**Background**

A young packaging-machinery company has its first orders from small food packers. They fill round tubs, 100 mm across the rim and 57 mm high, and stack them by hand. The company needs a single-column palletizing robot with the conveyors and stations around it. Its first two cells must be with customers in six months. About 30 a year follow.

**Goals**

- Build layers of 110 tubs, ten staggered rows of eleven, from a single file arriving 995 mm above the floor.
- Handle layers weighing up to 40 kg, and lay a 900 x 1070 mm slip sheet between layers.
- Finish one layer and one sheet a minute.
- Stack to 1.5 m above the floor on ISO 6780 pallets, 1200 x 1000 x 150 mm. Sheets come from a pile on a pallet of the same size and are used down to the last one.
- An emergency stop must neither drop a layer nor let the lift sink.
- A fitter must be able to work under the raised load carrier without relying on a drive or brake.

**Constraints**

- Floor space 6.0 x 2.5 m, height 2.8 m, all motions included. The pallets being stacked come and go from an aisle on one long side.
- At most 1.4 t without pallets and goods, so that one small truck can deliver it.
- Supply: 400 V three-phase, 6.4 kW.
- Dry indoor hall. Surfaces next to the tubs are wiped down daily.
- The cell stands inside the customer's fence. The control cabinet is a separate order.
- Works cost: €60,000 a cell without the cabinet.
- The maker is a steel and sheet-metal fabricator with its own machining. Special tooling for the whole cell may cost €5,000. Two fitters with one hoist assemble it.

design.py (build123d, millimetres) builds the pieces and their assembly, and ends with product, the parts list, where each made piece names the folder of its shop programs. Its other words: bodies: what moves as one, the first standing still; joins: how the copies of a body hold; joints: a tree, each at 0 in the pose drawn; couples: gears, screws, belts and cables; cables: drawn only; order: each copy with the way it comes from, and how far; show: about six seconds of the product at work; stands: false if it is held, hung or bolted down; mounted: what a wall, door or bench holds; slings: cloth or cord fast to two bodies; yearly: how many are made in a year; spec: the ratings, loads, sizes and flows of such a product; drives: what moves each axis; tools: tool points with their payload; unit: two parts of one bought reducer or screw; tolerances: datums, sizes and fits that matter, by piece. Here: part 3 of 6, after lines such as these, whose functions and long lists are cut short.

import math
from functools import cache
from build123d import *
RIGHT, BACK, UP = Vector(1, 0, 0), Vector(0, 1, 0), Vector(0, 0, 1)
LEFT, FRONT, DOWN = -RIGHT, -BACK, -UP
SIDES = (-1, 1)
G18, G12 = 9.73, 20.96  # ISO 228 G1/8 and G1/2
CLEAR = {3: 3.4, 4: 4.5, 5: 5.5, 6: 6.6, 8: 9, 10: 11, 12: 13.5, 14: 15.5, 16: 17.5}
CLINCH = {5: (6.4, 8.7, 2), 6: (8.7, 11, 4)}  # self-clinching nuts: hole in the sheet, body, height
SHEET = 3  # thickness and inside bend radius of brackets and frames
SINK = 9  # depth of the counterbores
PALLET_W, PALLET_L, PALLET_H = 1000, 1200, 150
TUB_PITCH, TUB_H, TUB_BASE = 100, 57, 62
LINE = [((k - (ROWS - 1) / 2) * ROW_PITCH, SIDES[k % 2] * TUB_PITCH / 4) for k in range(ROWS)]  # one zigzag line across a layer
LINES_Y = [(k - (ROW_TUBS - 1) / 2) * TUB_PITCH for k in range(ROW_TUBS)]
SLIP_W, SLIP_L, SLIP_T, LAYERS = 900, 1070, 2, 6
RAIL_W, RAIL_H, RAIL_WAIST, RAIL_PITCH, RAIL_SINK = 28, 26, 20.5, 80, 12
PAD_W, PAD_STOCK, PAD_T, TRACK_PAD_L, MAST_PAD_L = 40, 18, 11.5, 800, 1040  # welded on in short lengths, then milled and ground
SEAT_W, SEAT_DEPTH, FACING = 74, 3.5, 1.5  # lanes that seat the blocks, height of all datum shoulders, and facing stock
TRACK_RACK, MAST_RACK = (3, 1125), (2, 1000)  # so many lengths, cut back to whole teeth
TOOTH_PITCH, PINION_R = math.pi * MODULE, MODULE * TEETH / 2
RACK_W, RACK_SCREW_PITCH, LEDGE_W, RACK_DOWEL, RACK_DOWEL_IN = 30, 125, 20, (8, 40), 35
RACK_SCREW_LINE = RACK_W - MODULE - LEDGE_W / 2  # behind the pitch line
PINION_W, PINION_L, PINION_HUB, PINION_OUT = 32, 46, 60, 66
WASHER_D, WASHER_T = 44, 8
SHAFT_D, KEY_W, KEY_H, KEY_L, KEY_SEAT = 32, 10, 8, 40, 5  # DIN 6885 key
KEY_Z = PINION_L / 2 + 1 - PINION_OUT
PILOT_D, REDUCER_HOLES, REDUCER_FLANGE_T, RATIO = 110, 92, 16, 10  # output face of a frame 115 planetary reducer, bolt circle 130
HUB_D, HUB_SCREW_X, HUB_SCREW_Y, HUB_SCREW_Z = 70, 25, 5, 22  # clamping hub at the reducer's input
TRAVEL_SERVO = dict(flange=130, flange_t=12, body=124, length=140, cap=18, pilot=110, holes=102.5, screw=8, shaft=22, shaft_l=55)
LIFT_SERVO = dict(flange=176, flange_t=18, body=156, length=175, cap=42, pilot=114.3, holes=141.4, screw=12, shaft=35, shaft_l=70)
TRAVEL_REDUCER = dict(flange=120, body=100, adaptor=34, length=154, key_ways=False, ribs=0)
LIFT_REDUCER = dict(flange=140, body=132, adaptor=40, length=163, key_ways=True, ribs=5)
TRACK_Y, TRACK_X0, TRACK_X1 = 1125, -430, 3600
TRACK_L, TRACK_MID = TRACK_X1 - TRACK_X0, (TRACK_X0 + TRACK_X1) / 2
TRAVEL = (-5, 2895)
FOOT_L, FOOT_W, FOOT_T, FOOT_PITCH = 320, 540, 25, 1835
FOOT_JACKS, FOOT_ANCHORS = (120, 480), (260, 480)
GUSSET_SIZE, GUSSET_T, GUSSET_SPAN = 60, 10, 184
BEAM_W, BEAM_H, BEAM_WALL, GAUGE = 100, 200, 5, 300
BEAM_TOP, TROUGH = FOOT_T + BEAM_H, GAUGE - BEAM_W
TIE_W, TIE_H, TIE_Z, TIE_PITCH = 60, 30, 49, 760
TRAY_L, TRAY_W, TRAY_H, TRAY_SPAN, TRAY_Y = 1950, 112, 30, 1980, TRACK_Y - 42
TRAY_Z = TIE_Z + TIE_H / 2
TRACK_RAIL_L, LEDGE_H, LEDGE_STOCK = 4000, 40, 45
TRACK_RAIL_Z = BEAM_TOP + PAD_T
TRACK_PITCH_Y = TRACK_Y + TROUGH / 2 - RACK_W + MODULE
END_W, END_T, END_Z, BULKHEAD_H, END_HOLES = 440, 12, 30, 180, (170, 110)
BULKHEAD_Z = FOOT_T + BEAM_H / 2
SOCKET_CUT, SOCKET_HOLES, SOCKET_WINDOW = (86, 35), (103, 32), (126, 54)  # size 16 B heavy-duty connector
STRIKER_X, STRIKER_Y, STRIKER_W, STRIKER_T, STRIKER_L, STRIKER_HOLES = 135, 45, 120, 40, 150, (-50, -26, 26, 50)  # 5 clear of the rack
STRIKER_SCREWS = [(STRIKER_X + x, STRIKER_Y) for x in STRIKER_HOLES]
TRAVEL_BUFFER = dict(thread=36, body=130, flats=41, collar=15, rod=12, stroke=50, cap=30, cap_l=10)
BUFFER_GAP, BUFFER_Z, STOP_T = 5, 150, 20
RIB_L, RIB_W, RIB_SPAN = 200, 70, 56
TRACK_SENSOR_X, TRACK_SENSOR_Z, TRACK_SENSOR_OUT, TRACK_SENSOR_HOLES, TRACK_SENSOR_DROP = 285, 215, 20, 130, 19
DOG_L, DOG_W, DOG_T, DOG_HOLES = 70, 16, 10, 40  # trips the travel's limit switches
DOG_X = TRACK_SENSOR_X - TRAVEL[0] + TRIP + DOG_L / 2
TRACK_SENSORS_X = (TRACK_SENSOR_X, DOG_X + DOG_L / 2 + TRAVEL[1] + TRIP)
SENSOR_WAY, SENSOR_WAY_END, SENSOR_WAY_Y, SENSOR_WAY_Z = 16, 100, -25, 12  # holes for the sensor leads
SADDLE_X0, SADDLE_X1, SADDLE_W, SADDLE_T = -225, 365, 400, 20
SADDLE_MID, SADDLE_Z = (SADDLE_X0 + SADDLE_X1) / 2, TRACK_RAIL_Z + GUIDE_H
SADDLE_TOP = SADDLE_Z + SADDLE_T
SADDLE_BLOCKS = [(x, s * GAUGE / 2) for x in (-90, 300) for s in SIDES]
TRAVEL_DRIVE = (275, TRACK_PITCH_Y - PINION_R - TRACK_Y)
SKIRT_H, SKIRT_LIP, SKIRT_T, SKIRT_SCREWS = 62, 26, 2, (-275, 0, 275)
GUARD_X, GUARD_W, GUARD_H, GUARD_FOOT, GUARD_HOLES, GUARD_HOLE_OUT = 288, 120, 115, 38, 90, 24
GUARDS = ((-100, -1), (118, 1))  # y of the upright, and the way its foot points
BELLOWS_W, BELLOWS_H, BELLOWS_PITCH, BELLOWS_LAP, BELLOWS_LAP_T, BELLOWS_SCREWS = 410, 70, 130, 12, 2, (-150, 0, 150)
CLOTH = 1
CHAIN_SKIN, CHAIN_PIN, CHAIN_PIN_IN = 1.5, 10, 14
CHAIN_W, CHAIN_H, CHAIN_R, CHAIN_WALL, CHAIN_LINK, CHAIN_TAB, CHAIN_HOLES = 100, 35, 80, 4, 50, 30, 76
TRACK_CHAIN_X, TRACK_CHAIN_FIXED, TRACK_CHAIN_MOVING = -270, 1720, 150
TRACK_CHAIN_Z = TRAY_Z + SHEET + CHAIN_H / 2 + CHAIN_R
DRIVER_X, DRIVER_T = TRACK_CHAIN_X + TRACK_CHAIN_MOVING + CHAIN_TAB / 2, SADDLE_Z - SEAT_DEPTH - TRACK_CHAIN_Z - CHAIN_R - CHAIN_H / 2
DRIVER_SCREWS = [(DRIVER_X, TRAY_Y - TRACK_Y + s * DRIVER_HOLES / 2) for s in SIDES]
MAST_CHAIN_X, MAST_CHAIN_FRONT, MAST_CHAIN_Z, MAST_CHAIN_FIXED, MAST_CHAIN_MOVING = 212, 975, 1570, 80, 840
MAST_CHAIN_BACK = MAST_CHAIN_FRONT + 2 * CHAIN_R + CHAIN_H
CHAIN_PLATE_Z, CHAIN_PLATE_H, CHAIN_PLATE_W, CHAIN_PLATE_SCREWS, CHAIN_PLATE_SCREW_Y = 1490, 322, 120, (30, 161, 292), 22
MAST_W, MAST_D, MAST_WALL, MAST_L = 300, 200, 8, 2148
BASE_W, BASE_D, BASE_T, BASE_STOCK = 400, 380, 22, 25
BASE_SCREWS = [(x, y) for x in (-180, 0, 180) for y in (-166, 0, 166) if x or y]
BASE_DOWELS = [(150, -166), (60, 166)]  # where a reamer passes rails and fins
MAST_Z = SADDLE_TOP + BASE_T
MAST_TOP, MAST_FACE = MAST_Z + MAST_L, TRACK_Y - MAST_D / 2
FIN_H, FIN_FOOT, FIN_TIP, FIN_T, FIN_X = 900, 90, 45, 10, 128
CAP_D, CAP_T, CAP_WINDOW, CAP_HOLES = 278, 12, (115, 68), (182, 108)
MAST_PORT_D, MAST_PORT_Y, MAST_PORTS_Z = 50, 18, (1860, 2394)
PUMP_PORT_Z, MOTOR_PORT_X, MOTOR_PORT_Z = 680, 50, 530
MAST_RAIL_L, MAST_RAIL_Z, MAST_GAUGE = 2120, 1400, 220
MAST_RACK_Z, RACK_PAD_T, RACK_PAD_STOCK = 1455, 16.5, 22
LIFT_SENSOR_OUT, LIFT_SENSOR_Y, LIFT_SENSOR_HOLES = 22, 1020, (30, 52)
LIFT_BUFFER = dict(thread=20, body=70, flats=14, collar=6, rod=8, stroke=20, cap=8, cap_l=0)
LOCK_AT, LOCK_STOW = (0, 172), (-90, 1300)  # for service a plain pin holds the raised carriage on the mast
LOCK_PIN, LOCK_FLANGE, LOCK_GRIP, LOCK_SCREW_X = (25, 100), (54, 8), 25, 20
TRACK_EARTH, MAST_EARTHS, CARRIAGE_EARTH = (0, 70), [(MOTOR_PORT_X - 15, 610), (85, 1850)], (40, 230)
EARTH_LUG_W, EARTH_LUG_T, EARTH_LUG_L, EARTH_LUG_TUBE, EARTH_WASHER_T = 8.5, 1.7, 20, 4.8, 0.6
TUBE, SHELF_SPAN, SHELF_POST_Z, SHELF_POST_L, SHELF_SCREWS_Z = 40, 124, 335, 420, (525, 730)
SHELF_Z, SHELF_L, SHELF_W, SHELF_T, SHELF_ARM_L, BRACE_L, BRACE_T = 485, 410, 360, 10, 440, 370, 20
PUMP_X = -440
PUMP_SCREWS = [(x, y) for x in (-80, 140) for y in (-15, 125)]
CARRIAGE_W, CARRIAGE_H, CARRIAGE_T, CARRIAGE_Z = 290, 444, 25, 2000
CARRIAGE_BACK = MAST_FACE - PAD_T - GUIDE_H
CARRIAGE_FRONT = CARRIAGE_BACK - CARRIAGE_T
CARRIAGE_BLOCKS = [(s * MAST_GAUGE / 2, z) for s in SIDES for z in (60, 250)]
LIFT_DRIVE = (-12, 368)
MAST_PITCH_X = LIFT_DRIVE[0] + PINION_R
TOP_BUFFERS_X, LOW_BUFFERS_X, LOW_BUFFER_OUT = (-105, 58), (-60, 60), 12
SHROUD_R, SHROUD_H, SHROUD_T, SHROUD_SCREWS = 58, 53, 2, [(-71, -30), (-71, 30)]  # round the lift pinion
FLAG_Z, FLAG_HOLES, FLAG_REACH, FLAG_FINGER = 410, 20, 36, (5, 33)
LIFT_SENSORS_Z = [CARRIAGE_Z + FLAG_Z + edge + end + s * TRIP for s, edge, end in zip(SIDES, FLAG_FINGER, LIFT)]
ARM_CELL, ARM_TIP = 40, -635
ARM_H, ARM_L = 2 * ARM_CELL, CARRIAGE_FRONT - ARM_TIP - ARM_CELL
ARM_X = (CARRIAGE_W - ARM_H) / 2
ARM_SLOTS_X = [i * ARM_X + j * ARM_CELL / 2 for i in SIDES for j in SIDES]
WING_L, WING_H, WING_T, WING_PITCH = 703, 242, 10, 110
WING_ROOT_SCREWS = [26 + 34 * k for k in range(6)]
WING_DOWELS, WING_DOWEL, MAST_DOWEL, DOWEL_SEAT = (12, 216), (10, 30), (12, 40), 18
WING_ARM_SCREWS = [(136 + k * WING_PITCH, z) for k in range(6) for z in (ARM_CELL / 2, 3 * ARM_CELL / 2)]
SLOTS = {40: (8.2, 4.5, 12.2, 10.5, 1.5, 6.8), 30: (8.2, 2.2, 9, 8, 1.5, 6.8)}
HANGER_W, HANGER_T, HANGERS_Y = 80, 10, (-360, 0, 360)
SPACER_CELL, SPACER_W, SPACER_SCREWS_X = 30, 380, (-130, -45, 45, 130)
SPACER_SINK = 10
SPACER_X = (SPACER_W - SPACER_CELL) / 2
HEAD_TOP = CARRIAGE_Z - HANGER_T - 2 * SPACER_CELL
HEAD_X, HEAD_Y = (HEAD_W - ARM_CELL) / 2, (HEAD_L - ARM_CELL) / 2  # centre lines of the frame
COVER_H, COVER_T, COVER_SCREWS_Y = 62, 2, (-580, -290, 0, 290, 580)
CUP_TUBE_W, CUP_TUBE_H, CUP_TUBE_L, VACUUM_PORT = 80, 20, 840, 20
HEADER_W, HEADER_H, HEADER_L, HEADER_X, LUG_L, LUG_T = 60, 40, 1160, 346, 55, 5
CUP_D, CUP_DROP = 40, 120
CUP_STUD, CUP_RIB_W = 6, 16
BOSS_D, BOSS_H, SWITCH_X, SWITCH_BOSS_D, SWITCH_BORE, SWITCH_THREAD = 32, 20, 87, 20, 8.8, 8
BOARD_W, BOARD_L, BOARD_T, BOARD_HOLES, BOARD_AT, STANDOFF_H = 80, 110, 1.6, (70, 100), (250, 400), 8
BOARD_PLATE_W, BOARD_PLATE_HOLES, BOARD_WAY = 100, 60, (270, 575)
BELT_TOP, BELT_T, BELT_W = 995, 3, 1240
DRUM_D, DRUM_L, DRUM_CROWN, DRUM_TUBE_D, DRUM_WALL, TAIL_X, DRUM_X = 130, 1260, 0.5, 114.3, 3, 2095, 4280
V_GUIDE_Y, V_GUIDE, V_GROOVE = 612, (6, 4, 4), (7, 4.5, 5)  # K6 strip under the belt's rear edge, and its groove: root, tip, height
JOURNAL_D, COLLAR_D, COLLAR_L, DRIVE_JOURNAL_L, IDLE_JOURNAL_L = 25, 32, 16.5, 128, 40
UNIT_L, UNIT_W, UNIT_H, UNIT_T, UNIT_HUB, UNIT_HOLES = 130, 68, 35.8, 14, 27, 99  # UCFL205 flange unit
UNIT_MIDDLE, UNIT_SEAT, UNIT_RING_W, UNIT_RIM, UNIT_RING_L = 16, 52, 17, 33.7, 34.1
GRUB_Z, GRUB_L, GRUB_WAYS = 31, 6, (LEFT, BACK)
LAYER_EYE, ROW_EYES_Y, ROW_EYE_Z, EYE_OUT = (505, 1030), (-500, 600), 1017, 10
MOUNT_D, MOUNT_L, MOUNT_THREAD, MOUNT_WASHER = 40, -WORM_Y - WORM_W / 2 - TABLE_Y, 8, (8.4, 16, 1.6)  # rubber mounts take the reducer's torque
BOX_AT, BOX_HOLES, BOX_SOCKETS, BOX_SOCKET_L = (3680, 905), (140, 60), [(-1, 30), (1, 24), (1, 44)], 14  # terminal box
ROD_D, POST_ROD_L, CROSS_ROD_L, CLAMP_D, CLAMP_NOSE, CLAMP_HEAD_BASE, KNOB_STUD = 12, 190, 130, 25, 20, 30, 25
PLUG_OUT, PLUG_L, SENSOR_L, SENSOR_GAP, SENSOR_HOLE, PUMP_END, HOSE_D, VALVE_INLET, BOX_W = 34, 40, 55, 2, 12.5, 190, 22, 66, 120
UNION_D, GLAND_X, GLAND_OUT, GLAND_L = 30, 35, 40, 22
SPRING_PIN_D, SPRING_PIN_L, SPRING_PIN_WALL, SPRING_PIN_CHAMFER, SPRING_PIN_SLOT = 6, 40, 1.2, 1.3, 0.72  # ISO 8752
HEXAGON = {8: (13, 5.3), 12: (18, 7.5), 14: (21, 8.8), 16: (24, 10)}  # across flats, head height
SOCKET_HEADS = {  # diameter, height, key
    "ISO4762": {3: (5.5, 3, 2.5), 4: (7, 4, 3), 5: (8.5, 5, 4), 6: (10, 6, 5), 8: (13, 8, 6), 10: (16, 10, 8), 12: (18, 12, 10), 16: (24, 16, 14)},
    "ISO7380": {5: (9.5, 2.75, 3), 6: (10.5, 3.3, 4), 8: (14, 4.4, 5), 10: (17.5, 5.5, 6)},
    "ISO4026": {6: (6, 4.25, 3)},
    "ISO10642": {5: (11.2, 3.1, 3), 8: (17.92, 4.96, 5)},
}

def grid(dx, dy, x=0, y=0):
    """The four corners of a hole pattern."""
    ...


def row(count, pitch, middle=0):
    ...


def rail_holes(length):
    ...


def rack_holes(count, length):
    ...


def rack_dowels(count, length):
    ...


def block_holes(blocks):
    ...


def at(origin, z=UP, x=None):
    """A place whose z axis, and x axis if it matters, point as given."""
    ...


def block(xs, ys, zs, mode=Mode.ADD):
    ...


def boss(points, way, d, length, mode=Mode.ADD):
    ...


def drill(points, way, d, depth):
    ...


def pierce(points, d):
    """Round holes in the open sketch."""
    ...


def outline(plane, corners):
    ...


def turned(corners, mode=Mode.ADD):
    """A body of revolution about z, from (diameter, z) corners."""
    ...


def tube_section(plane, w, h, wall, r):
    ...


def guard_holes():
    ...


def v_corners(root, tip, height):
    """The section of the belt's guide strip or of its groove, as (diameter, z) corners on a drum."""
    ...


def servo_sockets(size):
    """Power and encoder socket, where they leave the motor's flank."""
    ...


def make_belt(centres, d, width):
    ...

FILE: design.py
def make_table_belt():
    centres = DRUM_X - TAIL_X
    with BuildSketch(Plane.XY.offset(-V_GUIDE_Y)) as loop:
        SlotCenterToCenter(centres, DRUM_D)
    with BuildPart() as belt:
        add(make_belt(centres, DRUM_D, BELT_W))
        sweep(outline(Plane.YZ.offset(centres / 2), [(d / 2, z) for d, z in v_corners(*V_GUIDE)]), loop.wire())
    return belt.part


def make_flange_unit_housing():
    with BuildPart() as housing:
        with BuildSketch():
            Circle(UNIT_W / 2)
            with GridLocations(UNIT_HOLES, 1, 2, 1):
                Circle((UNIT_L - UNIT_HOLES) / 2)
            make_hull()
        extrude(amount=UNIT_T)
        fillet(housing.edges().group_by(Axis.Z)[-1], 1.5)
        turned([(0, UNIT_T), (UNIT_W - 4, UNIT_T), (0.92 * UNIT_W, UNIT_HUB), (0, UNIT_HUB)])
        for d, length in ((7, 4), (4.4, 8)):  # grease nipple
            boss([(0, 0, (UNIT_T + UNIT_HUB) / 2 + 1)], RIGHT.rotate(Axis.Z, -50), d, UNIT_W / 2 + length)
        with Locations((0, 0, UNIT_MIDDLE)):
            Sphere(UNIT_SEAT / 2 + 0.05, mode=Mode.SUBTRACT)
        block(row(2, UNIT_SEAT + 0.1), row(2, UNIT_RING_W + 0.6), (0, UNIT_MIDDLE), Mode.SUBTRACT)  # loading slot
        Cylinder(0.43 * UNIT_W, 0.7 * UNIT_T, mode=Mode.SUBTRACT)
        drill([(x, 0, 0) for x in row(2, UNIT_HOLES)], UP, 16, UNIT_T)
    return housing.part


def make_flange_unit_insert():
    with BuildPart() as ring:
        with Locations((0, 0, UNIT_MIDDLE)):
            Sphere(UNIT_SEAT / 2)
            Cylinder(UNIT_SEAT, UNIT_RING_W, mode=Mode.INTERSECT)
        Hole(UNIT_RIM / 2 + 0.05)
        with Locations([(0, 0, z) for z in row(2, UNIT_RING_W, UNIT_MIDDLE)]):
            Cylinder(0.2 * UNIT_RIM + 0.3 * UNIT_SEAT, 2.4, mode=Mode.SUBTRACT)  # seals
    return ring.part


def make_flange_unit_ring():
    with BuildPart() as ring:
        boss([(0, 0, UNIT_H)], DOWN, UNIT_RIM, UNIT_RING_L)
        chamfer(ring.edges().filter_by(GeomType.CIRCLE), 0.6)
        Hole(JOURNAL_D / 2)
        for way in GRUB_WAYS:
            drill([(0, 0, GRUB_Z)], way, 6, UNIT_RIM)
    return ring.part


def make_bearing_ring(bearing, outer):
    bore, outside, wide, split = bearing
    with BuildPart() as ring:
        boss([(0, 0, 0)], UP, outside if outer else split, wide)
        if outer:
            chamfer(ring.edges().filter_by(GeomType.CIRCLE), 0.3)
        Hole((split + 0.5 if outer else bore) / 2)
    return ring.part


def make_buffer(size):
    """Hydraulic shock absorber; its threaded body lies below z = 0, and its hexagon is the stop at the stroke's end."""
    out = size["collar"] + size["stroke"]
    with BuildPart() as buffer:
        turned([(0, -size["body"]), (size["thread"] - 2, -size["body"]), (size["thread"], 1 - size["body"]), (size["thread"], 0), (0, 0)])
        with BuildSketch():
            RegularPolygon(size["flats"] / 2, 6, major_radius=False)
        extrude(amount=size["collar"])
        boss([(0, 0, 0)], UP, size["rod"], out)
        if size["cap_l"]:
            boss([(0, 0, out)], UP, size["cap"], size["cap_l"])
    return buffer.part


def make_torque_mount():
    with BuildPart() as mount:
        boss([(0, 0, 0)], UP, MOUNT_D, MOUNT_L)
        drill([(0, 0, 0)], UP, 8, MOUNT_THREAD)
        drill([(0, 0, MOUNT_L)], DOWN, 8, MOUNT_THREAD)
    return mount.part


# ---------------------------------------------------------------- bought: covers, chains, vacuum and electrics


def make_bellows(span):
    """Folding way cover between two flanges; a stiffener in each seam rides on the rails."""
    t = BELLOWS_LAP_T
    ends, seams = row(2, span - 2 * t), row(math.ceil(span / BELLOWS_PITCH), BELLOWS_PITCH)
    with BuildPart() as bellows:
        block(ends, row(2, BELLOWS_W - 2 * t), (t - BELLOWS_H, 0))
        with Locations([(x, 0, t) for x in seams]):
            Box(4, BELLOWS_W, BELLOWS_H, align=(Align.CENTER, Align.CENTER, Align.MAX))
        block(ends, row(2, BELLOWS_W - 2 * t - 2 * CLOTH), (-BELLOWS_H, -CLOTH), Mode.SUBTRACT)
        with Locations([(x, 0, 0) for x in seams]):
            Box(1, BELLOWS_W - 2 * t, SADDLE_TOP - TRACK_RAIL_Z - RAIL_H - 0.2, align=(Align.CENTER, Align.CENTER, Align.MAX))
        block(ends, row(2, GAUGE - 2 * RAIL_W), (-BELLOWS_H, -SADDLE_T), Mode.SUBTRACT)
    return bellows.part


def make_bellows_flange():
    """Bonded to the cloth on its -x side, and screwed down on the edge of a plate."""
    t = BELLOWS_LAP_T
    with BuildPart() as flange:
        extrude(outline(Plane.XZ, [(0, 0), (BELLOWS_LAP, 0), (BELLOWS_LAP, t), (-t, t), (-t, -SADDLE_T), (0, -SADDLE_T)]), amount=BELLOWS_W / 2, both=True)
        drill([(BELLOWS_LAP / 2, y, 0) for y in BELLOWS_SCREWS], UP, CLEAR[5], t)
    return flange.part


def make_energy_chain(fixed, moving):
    """Its bend lies round the origin; the fixed run (at -y) and the moving run point to +x."""
    outer, inner = CHAIN_R + CHAIN_H / 2, CHAIN_R - CHAIN_H / 2
    with BuildPart() as chain:
        for wall, mode in ((0, Mode.ADD), (CHAIN_SKIN, Mode.SUBTRACT)):
            with BuildSketch():
                Circle(outer - wall)
                Circle(inner + wall, mode=Mode.SUBTRACT)
                Rectangle(outer, 2 * outer, align=(Align.MIN, Align.CENTER), mode=Mode.SUBTRACT)
                for s, run in zip(SIDES, (fixed, moving)):
                    with Locations((run / 2, s * CHAIN_R)):
                        Rectangle(run, CHAIN_H - 2 * wall)
            extrude(amount=CHAIN_W / 2 - wall, both=True, mode=mode)
        joints = [Pos(x, s * r) for s, run in zip(SIDES, (fixed, moving)) for x in range(CHAIN_LINK // 2, run, CHAIN_LINK) for r in (inner, outer)]
        with Locations(joints + [Rot(Z=a) * Pos(0, outer) for a in range(18, 180, 36)]):
            Box(3, 1, CHAIN_W, mode=Mode.SUBTRACT)
        drill([(run - CHAIN_PIN_IN, s * CHAIN_R, -CHAIN_W / 2) for s, run in zip(SIDES, (fixed, moving))], UP, CHAIN_PIN + 0.2, CHAIN_W)
    return chain.part


def make_chain_end():
    """The last link, with a tab on z = 0 that points to +x."""
    inside = CHAIN_W / 2 - CHAIN_SKIN - 0.1
    with BuildPart() as end:
        block((0, CHAIN_TAB), row(2, CHAIN_W), (0, CHAIN_WALL))
        for s in SIDES:
            block((-2 * CHAIN_PIN_IN, CHAIN_TAB), (s * inside, s * (inside - CHAIN_WALL)), (2, CHAIN_H - 2))
            boss([(-CHAIN_PIN_IN, s * CHAIN_W / 2, CHAIN_H / 2)], FRONT * s, CHAIN_PIN, CHAIN_WALL)
        drill([(CHAIN_TAB / 2, y, 0) for y in row(2, CHAIN_HOLES)], UP, CLEAR[6], CHAIN_WALL)
        with Locations([(CHAIN_TAB, y, 0) for y in row(6, 10)]):  # comb for the cable ties
            Box(24, 4, 2 * CHAIN_WALL, mode=Mode.SUBTRACT)
    return end.part


def make_vacuum_pump():
    """Oil separator in front, pump and flanged motor behind it."""
    axis_y, axis_z = 70, 168
    with BuildPart() as pump:
        block((-250, 143), (-165, -37), (0, 288))
        block((-100, 180), (-37, 150), (0, 110))
        boss([(-485, axis_y, axis_z)], RIGHT, 220, PUMP_END + 485)
        fillet(pump.edges().filter_by(GeomType.CIRCLE).sort_by(Axis.X)[0], 8)
        foot = [(110, 34), (110, 46), (62, 50), (50, 90)]
        extrude(outline(Plane.YZ.offset(-485), [(axis_y + y, z) for y, z in foot] + [(axis_y - y, z) for y, z in foot[::-1]]), amount=220, dir=RIGHT)
        boss([(143, y, 252) for y in (-138, -70)], RIGHT, 46, 42)  # exhaust and oil filler
        boss([(143, -105, 110)], RIGHT, 50, 5)  # sight glass
        boss([(PUMP_END, 0, PUMP_PORT_Z + 9 - SHELF_Z - SHELF_T)], RIGHT, UNION_D, 30)  # inlet with its hose union
        boss([(PUMP_END, 0, PUMP_PORT_Z - 14 - SHELF_Z - SHELF_T)], RIGHT, 18, 30)  # motor plug
        drill([(x, y, 0) for x, y in PUMP_SCREWS], UP, 10, 20)
    return pump.part


def make_suction_cup():
    """Bellows cup on a sprung holder with a flow check valve."""
    with BuildPart() as cup:
        low = -CUP_DROP
        turned([(4, CUP_STUD), (G18, CUP_STUD), (G18, 0), (14, 0), (14, -45), (10, -45), (10, low + 34), (14, low + 34), (14, low + 24), (CUP_D - 3, low + 16), (22, low + 9), (CUP_D, low), (CUP_D - 4, low), (4, low + 14)])
        with BuildSketch():
            RegularPolygon(8.5, 6, major_radius=False)
        extrude(amount=-8)
    return cup.part


def make_vacuum_valve():
    with BuildPart() as valve:
        block((-25, 25), (-30, 30), (12, 90))
        block((-20, 20), (-80, -30), (45, 88))  # coil
        boss([(0, 0, 0)], UP, 30, 12)
        boss([(0, 0, 0)], DOWN, G12, 12)
        boss([(0, 30, VALVE_INLET)], BACK, UNION_D, 30)  # hose union
        boss([(-25, 0, 35)], LEFT, 24, 30)  # filter on the port that lets air in
        drill([(0, 0, -12)], UP, 14, VALVE_INLET + 22)
        drill([(0, 0, VALVE_INLET)], BACK, 13, 60)
    return valve.part


def make_vacuum_switch():
    with BuildPart() as switch:
        turned([(0, -6), (G18, -6), (G18, 0), (20, 0), (20, 34), (0, 34)])
        boss([(0, 0, 24)], BACK, 10, 18)
    return switch.part


def make_sensor():
    """M12 x 1 barrel with its face on z = 0, and its plug."""
    with BuildPart() as sensor:
        turned([(0, 0), (10.5, 0), (10.5, -3), (12, -3), (12, -42), (10, -42), (10, -SENSOR_L), (0, -SENSOR_L)])
    return sensor.part


def make_blanking_plate():
    with BuildPart() as plate:
        with BuildSketch():
            RectangleRounded(114, 44, 4)
            pierce(grid(*SOCKET_HOLES), CLEAR[4])
        extrude(amount=4)
    return plate.part


def make_base_socket():
    with BuildPart() as socket:
        add(make_blanking_plate())
        extrude(tube_section(Plane.XY, 93, 40, 3, 5), amount=26)
        block((-40, 40), (-16, 16), (-END_T - 4, 18))
        drill([(x, y, 18) for x in row(8, 9) for y in row(3, 9)], DOWN, 3, 10)  # contacts
    return socket.part


def make_grommet(d, wall):
    with BuildPart() as grommet:
        turned([(d - 4, 2), (d + 6, 2), (d + 6, 0), (d, 0), (d, -wall), (d + 1.2, -wall), (d - 1, -wall - 3), (d - 4, -wall - 3)])
    return grommet.part


def make_terminal_box():
    with BuildPart() as box:
        with BuildSketch():
            RectangleRounded(156, 80, 5)
            pierce(grid(*BOX_HOLES), CLEAR[5])
        extrude(amount=4)
        with BuildSketch():
            RectangleRounded(BOX_W, 80, 5)
        extrude(amount=60)
        turned([(0, 60), (24, 60), (24, 76), (40, 76), (38, 86), (0, 88)])  # stop button
        boss([(0, 40, 30)], BACK, 23, 16)  # socket for the cabinet's cable
        boss([(s * GLAND_X, 40, GLAND_OUT) for s in SIDES], BACK, 21, GLAND_L)  # M16 glands
        for side, out in BOX_SOCKETS:
            boss([(side * BOX_W / 2, 0, out)], RIGHT * side, 12, BOX_SOCKET_L)
    return box.part


def make_earth_lug():
    """Tubular cable lug; its wire leaves along +x."""
    end = (EARTH_LUG_L - EARTH_LUG_W / 2, 0, EARTH_LUG_TUBE / 2 + 0.1)
    with BuildPart() as lug:
        with BuildSketch():
            with Locations((3, 0)):
                SlotCenterToCenter(6, EARTH_LUG_W)
            pierce([(0, 0)], 5.3)
        extrude(amount=EARTH_LUG_T)
        boss([end], LEFT, EARTH_LUG_TUBE, 9)
        drill([end], LEFT, 3.1, 5)
    return lug.part


def make_earth_washer():
    """DIN 6797 A, pressed flat."""
    with BuildPart() as washer:
        with BuildSketch():
            Circle(5)
            pierce([(0, 0)], 5.3)
            with PolarLocations(5, 8):
                Rectangle(2.4, 1.2, mode=Mode.SUBTRACT)
        extrude(amount=EARTH_WASHER_T)
    return washer.part


def make_standoff():
    with BuildPart() as standoff:
        boss([(0, 0, 0)], UP, 6.5, STANDOFF_H)
        chamfer(standoff.edges().filter_by(GeomType.CIRCLE), 0.44)
        with BuildSketch():
            RegularPolygon(2.75, 6, major_radius=False, rotation=30)
        extrude(amount=STANDOFF_H, mode=Mode.INTERSECT)
        turned([(0, 0), (2.35, 0), (2.35, -0.75), (3, -0.75), (3, -5.7), (2.4, -6), (0, -6)])
        drill([(0, 0, STANDOFF_H)], DOWN, 3, 6)
    return standoff.part


# ---------------------------------------------------------------- bought: fasteners and fittings


@cache
def make_screw(standard, d, length):
    tip = [(0, -length), (d - 1.2, -length), (d, 0.6 - length)]
    with BuildPart() as screw:
        if standard == "ISO4017":
            turned(tip + [(d, 0), (0, 0)])
            with BuildSketch():
                RegularPolygon(HEXAGON[d][0] / 2, 6, major_radius=False)
            extrude(amount=HEXAGON[d][1])
        else:
            across, high, key = SOCKET_HEADS[standard][d]
            head = {
                "ISO4762": [(d, 0), (across, 0), (across, 0.9 * high), (across - 0.2 * high, high), (0, high)],
                "ISO7380": [(d, 0), (across, 0), (across, 0.15 * high), (0.85 * across, 0.55 * high), (0.5 * across, high), (0, high)],
                "ISO4026": [(d, 0), (0, 0)],
                "ISO10642": [(d, -high), (across, 0), (0, 0)],
            }[standard]
            turned(tip + head)
            with BuildSketch(Plane.XY.offset(head[-1][1])):
                RegularPolygon(key / 2, 6, major_radius=False)
            extrude(amount=-0.55 * high, mode=Mode.SUBTRACT)
    return screw.part


def make_nut(d, high):
    with BuildPart() as nut:
        with BuildSketch():
            RegularPolygon(HEXAGON[d][0] / 2, 6, major_radius=False)
            pierce([(0, 0)], d)
        extrude(amount=high)
    return nut.part


@cache
def make_clinch_nut(d):
    """Its body stands on z = 0, and its shank is pressed into the sheet below."""
    shank, body, high = CLINCH[d]
    with BuildPart() as nut:
        turned([(d, -0.9), (shank, -0.9), (shank, 0), (body, 0), (body, high), (d, high)])
    return nut.part


@cache
def make_slot_nut(cell, thread):
    """Lies under the lips of a slot along x whose face is z = 0."""
    mouth, lip, depth, half, web, _ = SLOTS[cell]
    side = [(mouth / 2 - 0.2, 1.2 - lip), (mouth / 2 - 0.2, -lip), (min(half - 0.5, 6.75), -lip), (min(half - 0.5, 6.75), half + web - cell / 2), (cell / 2 - depth - web - 0.2, 0.8 - depth)]
    with BuildPart() as nut:
        extrude(outline(Plane.YZ, side + [(-y, z) for y, z in side[::-1]]), amount=cell / 4, both=True)
        Hole(thread / 2)
    return nut.part


def make_slot_strip(cell, length):
    """Covers a slot along x whose face is z = 0, and snaps under its lips."""
    half, lip = SLOTS[cell][0] / 2, SLOTS[cell][1]
    side = [(half + 1, 0.6), (half + 1, 0), (half - 0.1, 0), (half - 0.1, -lip), (half + 0.4, -lip), (half - 0.6, -lip - 1.2)]
    with BuildPart() as strip:
        extrude(outline(Plane.YZ, side + [(-y, z) for y, z in side[::-1]]), amount=length / 2, both=True)
    return strip.part


def make_dowel(d, length):
    with BuildPart() as dowel:
        boss([(0, 0, 0)], UP, d, length)
        chamfer(dowel.edges().filter_by(GeomType.CIRCLE), d / 10)
    return dowel.part


def make_spring_pin_pin():
    with BuildPart() as pin:
        with Locations((0, 0, -SPRING_PIN_L / 2)):
            Cylinder(SPRING_PIN_D / 2, SPRING_PIN_L)
            chamfer(pin.edges().filter_by(GeomType.CIRCLE), SPRING_PIN_CHAMFER, 0.5 * SPRING_PIN_WALL)
            Cylinder(SPRING_PIN_D / 2 - SPRING_PIN_WALL, SPRING_PIN_L, mode=Mode.SUBTRACT)
        with Locations((0, -SPRING_PIN_D / 2, -SPRING_PIN_L / 2)):
            Box(SPRING_PIN_SLOT, SPRING_PIN_D, SPRING_PIN_L, mode=Mode.SUBTRACT)
    return pin.part


def make_washer(bore, d, t):
    with BuildPart() as washer:
        turned([(bore, 0), (d, 0), (d, t), (bore, t)])
    return washer.part


def make_star_knob():
    with BuildPart() as knob:
        with BuildSketch(Plane.XY.offset(13)) as star:
            Circle(20)
            with PolarLocations(22.4, 7):
                Circle(6, mode=Mode.SUBTRACT)
            fillet(star.vertices(), 2.4)
        extrude(amount=13)
        chamfer(knob.edges().group_by(Axis.Z)[-1], 1.5)
        turned([(0, -KNOB_STUD), (6.5, -KNOB_STUD), (8, 0.75 - KNOB_STUD), (8, 0), (14, 0), (14, 13), (0, 13)])
    return knob.part


def make_levelling_foot():
    with BuildPart() as foot:
        turned([(0, 0), (100, 0), (100, 5), (84, 14), (34, 28), (16, 30), (16, 170), (0, 170)])
        with BuildSketch(Plane.XY.offset(28)):
            RegularPolygon(9, 6, major_radius=False)
        extrude(amount=12)
    return foot.part


# ---------------------------------------------------------------- pallets and goods


def make_pallet():
    """Closed deck on three runners."""
    with BuildPart() as pallet:
        block((-PALLET_W / 2, PALLET_W / 2), (-PALLET_L / 2, PALLET_L / 2), (0, PALLET_H))
        for s in SIDES:
            block((s * 90, s * 370), (-PALLET_L, PALLET_L), (0, 130), Mode.SUBTRACT)
            block((-PALLET_W, PALLET_W), (s * 94, s * 416), (25, 117), Mode.SUBTRACT)
    return pallet.part


def make_tub():
    with BuildPart() as tub:
        turned([(0, 0), (TUB_BASE, 0), (TUB_PITCH - 8, TUB_H - 2), (TUB_PITCH - 0.4, TUB_H - 2), (TUB_PITCH - 0.4, TUB_H), (0, TUB_H)])
    return tub.part


def make_tub_layer():
    places = [(x, y + line) for x, y in LINE for line in LINES_Y]
    with BuildPart() as layer:
        with BuildSketch(Plane.XY.offset(TUB_H)):
            with Locations(places):
                Circle(TUB_PITCH / 2 + 0.5)
        extrude(amount=-2)
        with Locations(places):
            Cone(TUB_BASE / 2, TUB_PITCH / 2 - 4, TUB_H - 2, align=(Align.CENTER, Align.CENTER, Align.MIN))
    return layer.part


def make_slip_sheet():
    with BuildPart() as sheet:
        block((-SLIP_W / 2, SLIP_W / 2), (-SLIP_L / 2, SLIP_L / 2), (0, SLIP_T))
    return sheet.part


# ---------------------------------------------------------------- where each copy stands


def meshing(centre, toward, along, gap):
    """The way that a pinion's first tooth points, so that it meshes with a rack that has a gap at the given point."""
    turn = math.remainder((Vector(gap) - Vector(centre)).dot(along), TOOTH_PITCH) / PINION_R
    return toward * math.cos(turn) + along * math.sin(turn)


def on_saddle(x, y, z=0):
    return Vector(x, TRACK_Y + y, SADDLE_TOP + z)


def on_carriage(x, z, y=0):
    return Vector(x, CARRIAGE_FRONT + y, CARRIAGE_Z + z)


def each(frames, points, way=UP):
    """The same pattern on several copies of a piece."""
    return [frame * at(p, way) for frame in frames for p in points]


def back_to_back(places):
    """A nut on each face of a sheet."""
    return places + each(places, [(0, 0, -SHEET)], DOWN)


def photo_eyes(places):
    """Sensors that look out of a sheet at these places, and their nuts."""
    return each(places, [(0, 0, EYE_OUT)]), back_to_back(places)


def behind(screw, grip):
    """A nut for each of these screws, on the far face of what it passes."""
    return each(AT[screw], [(0, 0, -grip)], DOWN)


def chain_end(chain, run, side):
    return each(AT[chain], [(run, side * (CHAIN_R + CHAIN_H / 2), 0)], FRONT * side)


AT = {}
CHAIN_SCREWS = [(CHAIN_TAB / 2, y) for y in row(2, CHAIN_HOLES)]

# Track
FEET_X, TRAYS_X = row(3, FOOT_PITCH, TRACK_MID), row(2, TRAY_SPAN, TRACK_MID)
STOPS_X = [STRIKER_X + end + s * (STRIKER_W / 2 + BUFFER_GAP + sum(TRAVEL_BUFFER[k] for k in ("cap_l", "stroke", "collar"))) for s, end in zip(SIDES, TRAVEL)]
TRACK_FRONT, TRACK_RACK_X = TRACK_Y - (GAUGE + BEAM_W) / 2, TRAVEL_DRIVE[0] + sum(TRAVEL) / 2
AT["Track foot"] = [at((x, TRACK_Y, 0)) for x in FEET_X]
AT["Track beam"] = [at((TRACK_MID, TRACK_Y + s * GAUGE / 2, BULKHEAD_Z), UP, LEFT * s) for s in SIDES]
AT["Foot gusset"] = [at((x - s * GUSSET_T / 2, TRACK_Y + s * (GAUGE + BEAM_W) / 2, FOOT_T), RIGHT * s, BACK * s) for middle in FEET_X for x in row(2, GUSSET_SPAN, middle) for s in SIDES]
AT["Track tie"] = [at((x, TRACK_Y, TIE_Z), UP, BACK) for middle in TRAYS_X for x in row(3, TIE_PITCH, middle)]
AT["Chain tray"] = [at((x, TRAY_Y, TRAY_Z)) for x in TRAYS_X]
AT["Bulkhead"] = [at((TRACK_MID + s * (TRACK_L / 2 - END_T), TRACK_Y, BULKHEAD_Z), RIGHT * s, BACK * s) for s in SIDES]
AT["End plate"] = each(AT["Bulkhead"], [(0, 0, END_T)])
AT["Buffer plate"] = [at((x + (s - 1) * STOP_T / 2, TRACK_Y + STRIKER_Y, BUFFER_Z), RIGHT, BACK) for s, x in zip(SIDES, STOPS_X)]
AT["Buffer rib"] = [at((x + s * STOP_T, TRACK_Y + TROUGH / 2, z + s * GUSSET_T / 2), DOWN * s, RIGHT * s) for s, x in zip(SIDES, STOPS_X) for z in row(2, RIB_SPAN, BUFFER_Z)]

AT["Travel buffer"] = [at((x, TRACK_Y + STRIKER_Y, BUFFER_Z), LEFT * s) for s, x in zip(SIDES, STOPS_X)]
AT["Track rail pad"] = [at((x, y, BEAM_TOP)) for y in row(2, GAUGE, TRACK_Y) for x in row(TRACK_RAIL_L // TRACK_PAD_L, TRACK_PAD_L, TRACK_MID)]
AT["Track rack ledge"] = [at((x, TRACK_PITCH_Y + RACK_SCREW_LINE, TRACK_RAIL_Z - LEDGE_H)) for x in row(*TRACK_RACK, TRACK_RACK_X)]
AT["Track rail"] = [at((TRACK_MID, y, TRACK_RAIL_Z)) for y in row(2, GAUGE, TRACK_Y)]
AT["Track rack"] = [at((TRACK_RACK_X, TRACK_PITCH_Y, TRACK_RAIL_Z), UP, LEFT)]
AT["Track rail screw"] = each(AT["Track rail"], [(x, 0, RAIL_H - RAIL_SINK) for x in rail_holes(TRACK_RAIL_L)])
AT["Track rack screw"] = each(AT["Track rack"], [(x, -RACK_SCREW_LINE, RACK_W - SINK) for x in rack_holes(*TRACK_RACK)])
AT["Track rack dowel"] = each(AT["Track rack ledge"], [(x, 0, LEDGE_H + RACK_W - RACK_DOWEL[1]) for x in rack_dowels(1, TRACK_RACK[1])])
AT["Jack screw"] = each(AT["Track foot"], [(x, y, 30) for x, y in grid(*FOOT_JACKS)])
AT["End plate screw"] = each(AT["End plate"], [(x, y, END_T) for x, y in grid(*END_HOLES)])
AT["Blanking plate"], AT["Base socket"] = AT["End plate"][:1], AT["End plate"][1:]
AT["Socket screw"] = each(AT["End plate"], [(x, y, 4) for x, y in grid(*SOCKET_HOLES)])
AT["Track sensor bracket"] = [at((x, TRACK_FRONT, TRACK_SENSOR_Z)) for x in TRACK_SENSORS_X]
AT["Track sensor screw"] = each(AT["Track sensor bracket"], [(x, -SHEET, -TRACK_SENSOR_DROP) for x in row(2, TRACK_SENSOR_HOLES)], FRONT)
AT["Travel sensor"] = each(AT["Track sensor bracket"], [(0, -TRACK_SENSOR_OUT, SADDLE_TOP - SKIRT_H - DOG_T - SENSOR_GAP - TRACK_SENSOR_Z)])
AT["Travel sensor nut"] = back_to_back(each(AT["Track sensor bracket"], [(0, -TRACK_SENSOR_OUT, 0)]))
AT["Track sensor grommet"] = each(AT["Track beam"][:1], [(x - TRACK_MID, -BEAM_W / 2, SENSOR_WAY_Z) for x in TRACK_SENSORS_X], FRONT)
AT["Track sensor grommet"] += each(AT["Track beam"][:1], [(TRACK_L / 2 - SENSOR_WAY_END, BEAM_W / 2, SENSOR_WAY_Z)], BACK)
AT["Track chain"] = [at((TRACK_CHAIN_X, TRAY_Y, TRACK_CHAIN_Z), FRONT)]
AT["Track chain anchor"], AT["Track chain end"] = chain_end("Track chain", TRACK_CHAIN_FIXED, -1), chain_end("Track chain", TRACK_CHAIN_MOVING, 1)
AT["Track chain screw"] = each(AT["Track chain anchor"], [(x, y, CHAIN_WALL) for x, y in CHAIN_SCREWS])
AT["Tray nut"] = behind("Track chain screw", CHAIN_WALL + SHEET)
AT["Chain end screw"] = each(AT["Track chain end"], [(x, y, CHAIN_WALL) for x, y in CHAIN_SCREWS])
AT["Left bellows"] = [at(on_saddle((TRACK_X0 + SADDLE_X0) / 2, 0))]
AT["Right bellows"] = [at(on_saddle((TRACK_X1 + SADDLE_X1) / 2, 0))]
AT["Bellows end flange"] = [at(on_saddle(x, 0), UP, RIGHT * s) for s, x in zip(SIDES, (TRACK_X0, TRACK_X1))]
AT["Bellows end screw"] = each(AT["Bellows end flange"], [(BELLOWS_LAP / 2, y, BELLOWS_LAP_T) for y in BELLOWS_SCREWS])

# Saddle
AT["Travel block"] = [at((x, TRACK_Y + y, TRACK_RAIL_Z)) for x, y in SADDLE_BLOCKS]
AT["Saddle"] = [at(on_saddle(0, 0, -SADDLE_T))]
AT["Saddle screw"] = [at(on_saddle(x, y, -SINK)) for x, y in block_holes(SADDLE_BLOCKS)]
AT["Saddle skirt"] = [at(on_saddle(SADDLE_MID, s * SADDLE_W / 2), UP, LEFT * s) for s in SIDES]
AT["Skirt screw"] = each(AT["Saddle skirt"], [(x, -SKIRT_T, -SADDLE_T / 2) for x in SKIRT_SCREWS], FRONT)
AT["Switch dog"] = [at((DOG_X, TRACK_FRONT - TRACK_SENSOR_OUT, SADDLE_TOP - SKIRT_H))]
AT["Dog screw"] = each(AT["Switch dog"], [(x, 0, SKIRT_T) for x in row(2, DOG_HOLES)])
AT["Striker"] = [at(on_saddle(STRIKER_X, STRIKER_Y, -SADDLE_T - SEAT_DEPTH))]
AT["Striker dowel"] = each(AT["Striker"], [(0, 0, DOWEL_SEAT)], DOWN)
AT["Striker screw"] = [at(on_saddle(x, y, -SINK - 2)) for x, y in STRIKER_SCREWS]
AT["Chain driver"] = [at((DRIVER_X, TRAY_Y, SADDLE_Z - SEAT_DEPTH - DRIVER_T))]
AT["Driver screw"] = [at(on_saddle(x, y, -SINK)) for x, y in DRIVER_SCREWS]
AT["Drive guard"] = [at(on_saddle(GUARD_X, y), UP, RIGHT * s) for y, s in GUARDS]
AT["Guard screw"] = [at(on_saddle(x, y, SHEET)) for x, y in guard_holes()]
AT["Bellows saddle flange"] = [at(on_saddle(x, 0), UP, LEFT * s) for s, x in zip(SIDES, (SADDLE_X0, SADDLE_X1))]
AT["Bellows saddle screw"] = each(AT["Bellows saddle flange"], [(BELLOWS_LAP / 2, y, BELLOWS_LAP_T) for y in BELLOWS_SCREWS])

# Both servo drives
TRAVEL_AXIS, LIFT_AXIS = on_saddle(*TRAVEL_DRIVE), on_carriage(*LIFT_DRIVE)
for axis, centre, way, flank, tooth, reducer, servo in (
    ("Travel", TRAVEL_AXIS, UP, RIGHT, meshing(TRAVEL_AXIS, BACK, RIGHT, (TRACK_RACK_X, 0, 0)), TRAVEL_REDUCER, TRAVEL_SERVO),
    ("Lift", LIFT_AXIS, FRONT, UP, meshing(LIFT_AXIS, RIGHT, UP, (0, 0, MAST_RACK_Z)), LIFT_REDUCER, LIFT_SERVO),
):
    case, shaft = at(centre, way, flank), at(centre, way, tooth)
    motor = case * Pos(Z=reducer["length"])
    AT[f"{axis} reducer"] = AT[f"{axis} reducer input"] = [case]
    AT[f"{axis} hub screw"] = each([motor], [(HUB_SCREW_X, HUB_SCREW_Y, -HUB_SCREW_Z)], BACK)
    AT[f"{axis} reducer output"] = [shaft]
    AT[f"{axis} reducer screw"] = each([case], [(x, y, REDUCER_FLANGE_T) for x, y in grid(REDUCER_HOLES, REDUCER_HOLES)])
    AT[f"{axis} key"] = [shaft * at((SHAFT_D / 2 - KEY_SEAT, 0, KEY_Z), RIGHT, UP)]
    AT[f"{axis} pinion"] = [shaft * Pos(Z=-PINION_OUT)]
    AT[f"{axis} pinion washer"] = [shaft * at((0, 0, -PINION_OUT), DOWN)]
    AT[f"{axis} pinion screw"] = [shaft * at((0, 0, -PINION_OUT - WASHER_T), DOWN)]
    AT[f"{axis} stator"] = AT[f"{axis} rotor"] = [motor]
    AT[f"{axis} motor screw"] = each([motor], [(x, y, servo["flange_t"]) for x, y in grid(servo["holes"], servo["holes"])])
    AT[f"{axis} plug"] = each([motor], servo_sockets(servo), BACK)

# Mast
SEAT_Y = MAST_FACE - PAD_T
AT["Mast foot"] = [at(on_saddle(0, 0))]
AT["Mast screw"] = [at(on_saddle(x, y, BASE_T - SINK)) for x, y in BASE_SCREWS]
AT["Mast dowel"] = [at(on_saddle(x, y, -DOWEL_SEAT)) for x, y in BASE_DOWELS]
AT["Mast tube"] = [at((0, TRACK_Y, MAST_Z))]
AT["Mast fin"] = [at((s * FIN_X - FIN_T / 2, TRACK_Y + MAST_D / 2, MAST_Z), RIGHT, BACK) for s in SIDES]
AT["Mast rail pad"] = [at((x, MAST_FACE, z), FRONT, UP) for x, z in grid(MAST_GAUGE, MAST_PAD_L, 0, MAST_RAIL_Z)]
AT["Mast rack pad"] = [at((MAST_PITCH_X + RACK_SCREW_LINE, MAST_FACE, z), FRONT, UP) for z in row(*MAST_RACK, MAST_RACK_Z)]
AT["Mast rail"] = [at((x, SEAT_Y, MAST_RAIL_Z), FRONT, UP) for x in row(2, MAST_GAUGE)]
AT["Mast rack"] = [at((MAST_PITCH_X, MAST_FACE - RACK_PAD_T, MAST_RACK_Z), FRONT, UP)]
AT["Mast rail screw"] = each(AT["Mast rail"], [(x, 0, RAIL_H - RAIL_SINK) for x in rail_holes(MAST_RAIL_L)])
AT["Mast rack screw"] = each(AT["Mast rack"], [(x, -RACK_SCREW_LINE, RACK_W - SINK) for x in rack_holes(*MAST_RACK)])
AT["Mast rack dowel"] = each(AT["Mast rack"], [(x, -RACK_SCREW_LINE, RACK_W - RACK_DOWEL[1]) for x in rack_dowels(*MAST_RACK)])
AT["Service pin"] = [at((LOCK_STOW[0], TRACK_Y + MAST_D / 2, LOCK_STOW[1]), BACK)]
AT["Service screw"] = each(AT["Service pin"], [(LOCK_SCREW_X, 0, LOCK_FLANGE[1])])
AT["Mast top flange"] = [at((0, TRACK_Y, MAST_TOP - CAP_T))]
AT["Mast cap"] = [at((0, TRACK_Y, MAST_TOP))]
AT["Cap screw"] = each(AT["Mast cap"], [(x, y, CAP_T - 0.04) for x, y in grid(*CAP_HOLES)])
AT["Grommet"] = [at((MAST_W / 2, TRACK_Y + MAST_PORT_Y, MAST_PORTS_Z[0]), RIGHT), at((-MAST_W / 2, TRACK_Y, PUMP_PORT_Z), LEFT), at((MOTOR_PORT_X, TRACK_Y + MAST_D / 2, MOTOR_PORT_Z), BACK)]
AT["Mast sensor grommet"] = [at((-MAST_W / 2, TRACK_Y + SENSOR_WAY_Y, z), LEFT) for z in LIFT_SENSORS_Z]
AT["Chain plate"] = [at((MAST_W / 2, MAST_CHAIN_BACK, CHAIN_PLATE_Z))]
AT["Chain plate screw"] = each(AT["Chain plate"], [(SHEET, CHAIN_PLATE_SCREW_Y, z) for z in CHAIN_PLATE_SCREWS], RIGHT)
AT["Mast chain"] = [at((MAST_CHAIN_X, (MAST_CHAIN_FRONT + MAST_CHAIN_BACK) / 2, MAST_CHAIN_Z), RIGHT, UP)]
AT["Mast chain anchor"], AT["Mast chain end"] = chain_end("Mast chain", MAST_CHAIN_FIXED, -1), chain_end("Mast chain", MAST_CHAIN_MOVING, 1)
AT["Mast chain screw"] = each(AT["Mast chain anchor"], [(x, y, CHAIN_WALL) for x, y in CHAIN_SCREWS])
AT["Chain bracket screw"] = each(AT["Mast chain end"], [(x, y, CHAIN_WALL) for x, y in CHAIN_SCREWS])
AT["Chain plate nut"], AT["Chain bracket nut"] = behind("Mast chain screw", CHAIN_WALL + SHEET), behind("Chain bracket screw", CHAIN_WALL + SHEET)
AT["Lift sensor bracket"] = [at((-MAST_W / 2, LIFT_SENSOR_Y, z)) for z in LIFT_SENSORS_Z]
AT["Lift sensor screw"] = each(AT["Lift sensor bracket"], [(-SHEET, y, 0) for y in LIFT_SENSOR_HOLES], LEFT)
AT["Lift sensor"] = each(AT["Lift sensor bracket"], [(-LIFT_SENSOR_OUT, CARRIAGE_BACK - CARRIAGE_T / 2 + FLAG_REACH + SENSOR_GAP - LIFT_SENSOR_Y, 0)], FRONT)
AT["Lift sensor nut"] = back_to_back(each(AT["Lift sensor bracket"], [(-LIFT_SENSOR_OUT, 0, 0)], FRONT))

# Pump shelf
SHELF_X = -MAST_W / 2 - TUBE
AT["Shelf post"] = [at((SHELF_X + TUBE / 2, y, SHELF_POST_Z)) for y in row(2, SHELF_SPAN, TRACK_Y)]
AT["Shelf arm"] = [at((SHELF_X, y, SHELF_Z - TUBE / 2)) for y in row(2, SHELF_SPAN, TRACK_Y)]
AT["Shelf brace"] = [at((SHELF_X, y + BRACE_T / 2, SHELF_Z - TUBE), FRONT) for y in row(2, SHELF_SPAN, TRACK_Y)]
AT["Shelf plate"] = [at((PUMP_X, TRACK_Y, SHELF_Z))]
AT["Shelf screw"] = each(AT["Shelf post"], [(TUBE / 2 - SHEET, 0, z - SHELF_POST_Z) for z in SHELF_SCREWS_Z], LEFT)
AT["Vacuum pump"] = each(AT["Shelf plate"], [(0, 0, SHELF_T)])
AT["Pump screw"] = each(AT["Shelf plate"], [(x, y, 0) for x, y in PUMP_SCREWS], DOWN)

# Carriage and arm
ARM_Z, WING_X = CARRIAGE_Z + ARM_CELL, CARRIAGE_W / 2 + WING_T
AT["Lift block"] = [at((x, SEAT_Y, CARRIAGE_Z + z), FRONT, UP) for x, z in CARRIAGE_BLOCKS]
AT["Carriage plate"] = [at(on_carriage(0, 0, CARRIAGE_T), FRONT)]
AT["Carriage screw"] = [at(on_carriage(x, z, SINK), FRONT) for x, z in block_holes(CARRIAGE_BLOCKS)]
AT["Upper buffer"] = [at(on_carriage(x, CARRIAGE_H - LIFT_BUFFER["collar"], CARRIAGE_T / 2)) for x in TOP_BUFFERS_X]
AT["Lower buffer"] = [at(on_carriage(x, LIFT_BUFFER["collar"] - LOW_BUFFER_OUT, CARRIAGE_T / 2), DOWN) for x in LOW_BUFFERS_X]
AT["Lift flag"] = [at(on_carriage(-CARRIAGE_W / 2, FLAG_Z, CARRIAGE_T / 2))]
AT["Flag screw"] = each(AT["Lift flag"], [(-SHEET, 0, z) for z in row(2, FLAG_HOLES)], LEFT)
AT["Pinion guard"] = [at(on_carriage(*LIFT_DRIVE, CARRIAGE_T), BACK)]
AT["Pinion guard screw"] = each(AT["Pinion guard"], [(x, y, SHROUD_T) for x, y in SHROUD_SCREWS])
AT["Arm dowel"] = [at(on_carriage(s * (WING_X - WING_DOWEL[1]), z, CARRIAGE_T / 2), RIGHT * s) for s in SIDES for z in WING_DOWELS]
AT["Arm gusset"] = [at((x, CARRIAGE_BACK, CARRIAGE_Z), LEFT, FRONT) for x in (-CARRIAGE_W / 2, WING_X)]
AT["Chain bracket"] = [at((WING_X, CARRIAGE_BACK, CARRIAGE_Z))]
AT["Gusset root screw"] = [at(on_carriage(s * WING_X + (SHEET if s > 0 and z in WING_ROOT_SCREWS[-3:] else 0), z, CARRIAGE_T / 2), RIGHT * s) for s in SIDES for z in WING_ROOT_SCREWS]
AT["Gusset screw"] = [at((s * WING_X, CARRIAGE_BACK - y, CARRIAGE_Z + z), RIGHT * s) for s in SIDES for y, z in WING_ARM_SCREWS]
AT["Gusset nut"] = each(AT["Gusset screw"], [(0, 0, -WING_T)])
AT["Arm beam"] = [at((s * ARM_X, CARRIAGE_FRONT - ARM_L / 2, ARM_Z), FRONT) for s in SIDES]
AT["Arm end"] = [at((0, ARM_TIP + ARM_CELL / 2, ARM_Z), LEFT, FRONT)]
AT["Arm end screw"] = each(AT["Arm end"], [(ARM_CELL / 2 - SLOTS[ARM_CELL][2], y, z) for y in row(2, ARM_CELL) for z in ARM_SLOTS_X], RIGHT)

# Earth points, on bare metal
AT["Track earth lug"] = [AT["Bulkhead"][1] * at((*TRACK_EARTH, 0), DOWN, LEFT)]
AT["Mast earth lug"] = [at((x, TRACK_Y + MAST_D / 2, z), BACK, way) for (x, z), way in zip(MAST_EARTHS, (DOWN, RIGHT))]
AT["Carriage earth lug"] = [at(on_carriage(*CARRIAGE_EARTH), FRONT)]
for link in ("Track", "Mast", "Carriage"):
    AT[f"{link} earth lock washer"] = each(AT[f"{link} earth lug"], [(0, 0, EARTH_LUG_T)])
    AT[f"{link} earth screw"] = each(AT[f"{link} earth lock washer"], [(0, 0, EARTH_WASHER_T)])

# Head
HANGER_Z, CUP_TUBE_Z, INLET_Y = CARRIAGE_Z - HANGER_T, HEAD_TOP - CUP_TUBE_H / 2, LINES_Y[-1]
AT["Hanger plate"] = [at((0, y, HANGER_Z)) for y in HANGERS_Y]
AT["Hanger screw"] = [at((x, y, HANGER_Z), DOWN, BACK) for x in ARM_SLOTS_X for y in HANGERS_Y]
AT["Hanger nut"] = each(AT["Hanger screw"], [(0, 0, -HANGER_T)])
AT["Head screw"] = [at((x, y, CARRIAGE_Z), UP, BACK) for middle in HANGERS_Y for x, y in grid(2 * SPACER_X, HANGER_W / 2, 0, middle)]
AT["Head nut"] = each(AT["Head screw"], [(0, 0, -HANGER_T)])
AT["Spacer beam"] = [at((s * SPACER_X, 0, HEAD_TOP + SPACER_CELL), FRONT) for s in SIDES]
AT["Spacer end"] = [at((0, s * HEAD_Y, HEAD_TOP + SPACER_CELL), RIGHT * s, BACK * s) for s in SIDES]
AT["Spacer end screw"] = each(AT["Spacer end"], [(SPACER_CELL / 2 - SLOTS[SPACER_CELL][2], y, z) for y, z in grid(SPACER_CELL, 2 * SPACER_X)], RIGHT)
AT["Spacer screw"] = [at((x, s * HEAD_Y, HANGER_Z - SPACER_SINK)) for s in SIDES for x in SPACER_SCREWS_X]
AT["Spacer nut"] = [at((x, s * HEAD_Y, HEAD_TOP)) for s in SIDES for x in SPACER_SCREWS_X]
AT["Head side"] = [at((s * HEAD_X, 0, HEAD_TOP - ARM_CELL), FRONT) for s in SIDES]
AT["Head end"] = [at((0, s * HEAD_Y, HEAD_TOP - ARM_CELL), RIGHT * s, BACK * s) for s in SIDES]
AT["Head end screw"] = each(AT["Head end"], [(ARM_CELL / 2 - SLOTS[ARM_CELL][2], y, z) for y, z in grid(ARM_CELL, 2 * HEAD_X)], RIGHT)
AT["Cup tube"] = [at((0, y, CUP_TUBE_Z)) for y in LINES_Y[:-1]]
AT["Inlet tube"] = [at((0, INLET_Y, CUP_TUBE_Z))]
AT["Tube plug"] = [at((s * CUP_TUBE_L / 2, y, CUP_TUBE_Z), RIGHT * s) for y in LINES_Y for s in SIDES]
AT["Header"] = [at((s * HEADER_X, 0, HEAD_TOP + HEADER_H / 2), UP, BACK) for s in SIDES]
AT["Header lug"] = [at((i * HEADER_X, s * HEADER_L / 2, HEAD_TOP), UP, RIGHT * s) for i in SIDES for s in SIDES]
AT["Lug screw"] = [at((x, y, HEAD_TOP + LUG_T)) for x, y in grid(2 * HEADER_X, 2 * HEAD_Y)]
AT["Lug nut"] = each(AT["Lug screw"], [(0, 0, -LUG_T)])
AT["Suction cup"] = [at((x, y + line, HEAD_TOP - CUP_TUBE_H)) for line in LINES_Y for x, y in LINE]
AT["Valve boss"] = [at((0, INLET_Y, HEAD_TOP))]
AT["Vacuum valve"] = [at((0, INLET_Y, HEAD_TOP + BOSS_H))]
AT["Switch boss"] = [at((SWITCH_X, INLET_Y, HEAD_TOP))]
AT["Vacuum switch"] = [at((SWITCH_X, INLET_Y, HEAD_TOP + BOSS_H))]
AT["Head cover"] = [at((0, 0, HEAD_TOP), UP, RIGHT * s) for s in SIDES]
AT["Cover screw"] = [at((s * HEAD_X, y, HEAD_TOP + COVER_T), UP, BACK) for s in SIDES for y in COVER_SCREWS_Y]
AT["Cover nut"] = each(AT["Cover screw"], [(0, 0, -COVER_T)])
AT["Board plate"] = [at((*BOARD_AT, HEAD_TOP))]
AT["Board plate screw"] = [at((x, HEAD_Y, HEAD_TOP + SHEET)) for x in row(2, BOARD_PLATE_HOLES, BOARD_AT[0])]
AT["Board plate nut"] = each(AT["Board plate screw"], [(0, 0, -SHEET)])
AT["Standoff"] = each(AT["Board plate"], [(x, y, SHEET) for x, y in grid(*BOARD_HOLES)])
AT["Head board"] = each(AT["Board plate"], [(0, 0, SHEET + STANDOFF_H)])
AT["Board screw"] = each(AT["Standoff"], [(0, 0, STANDOFF_H + BOARD_T)])
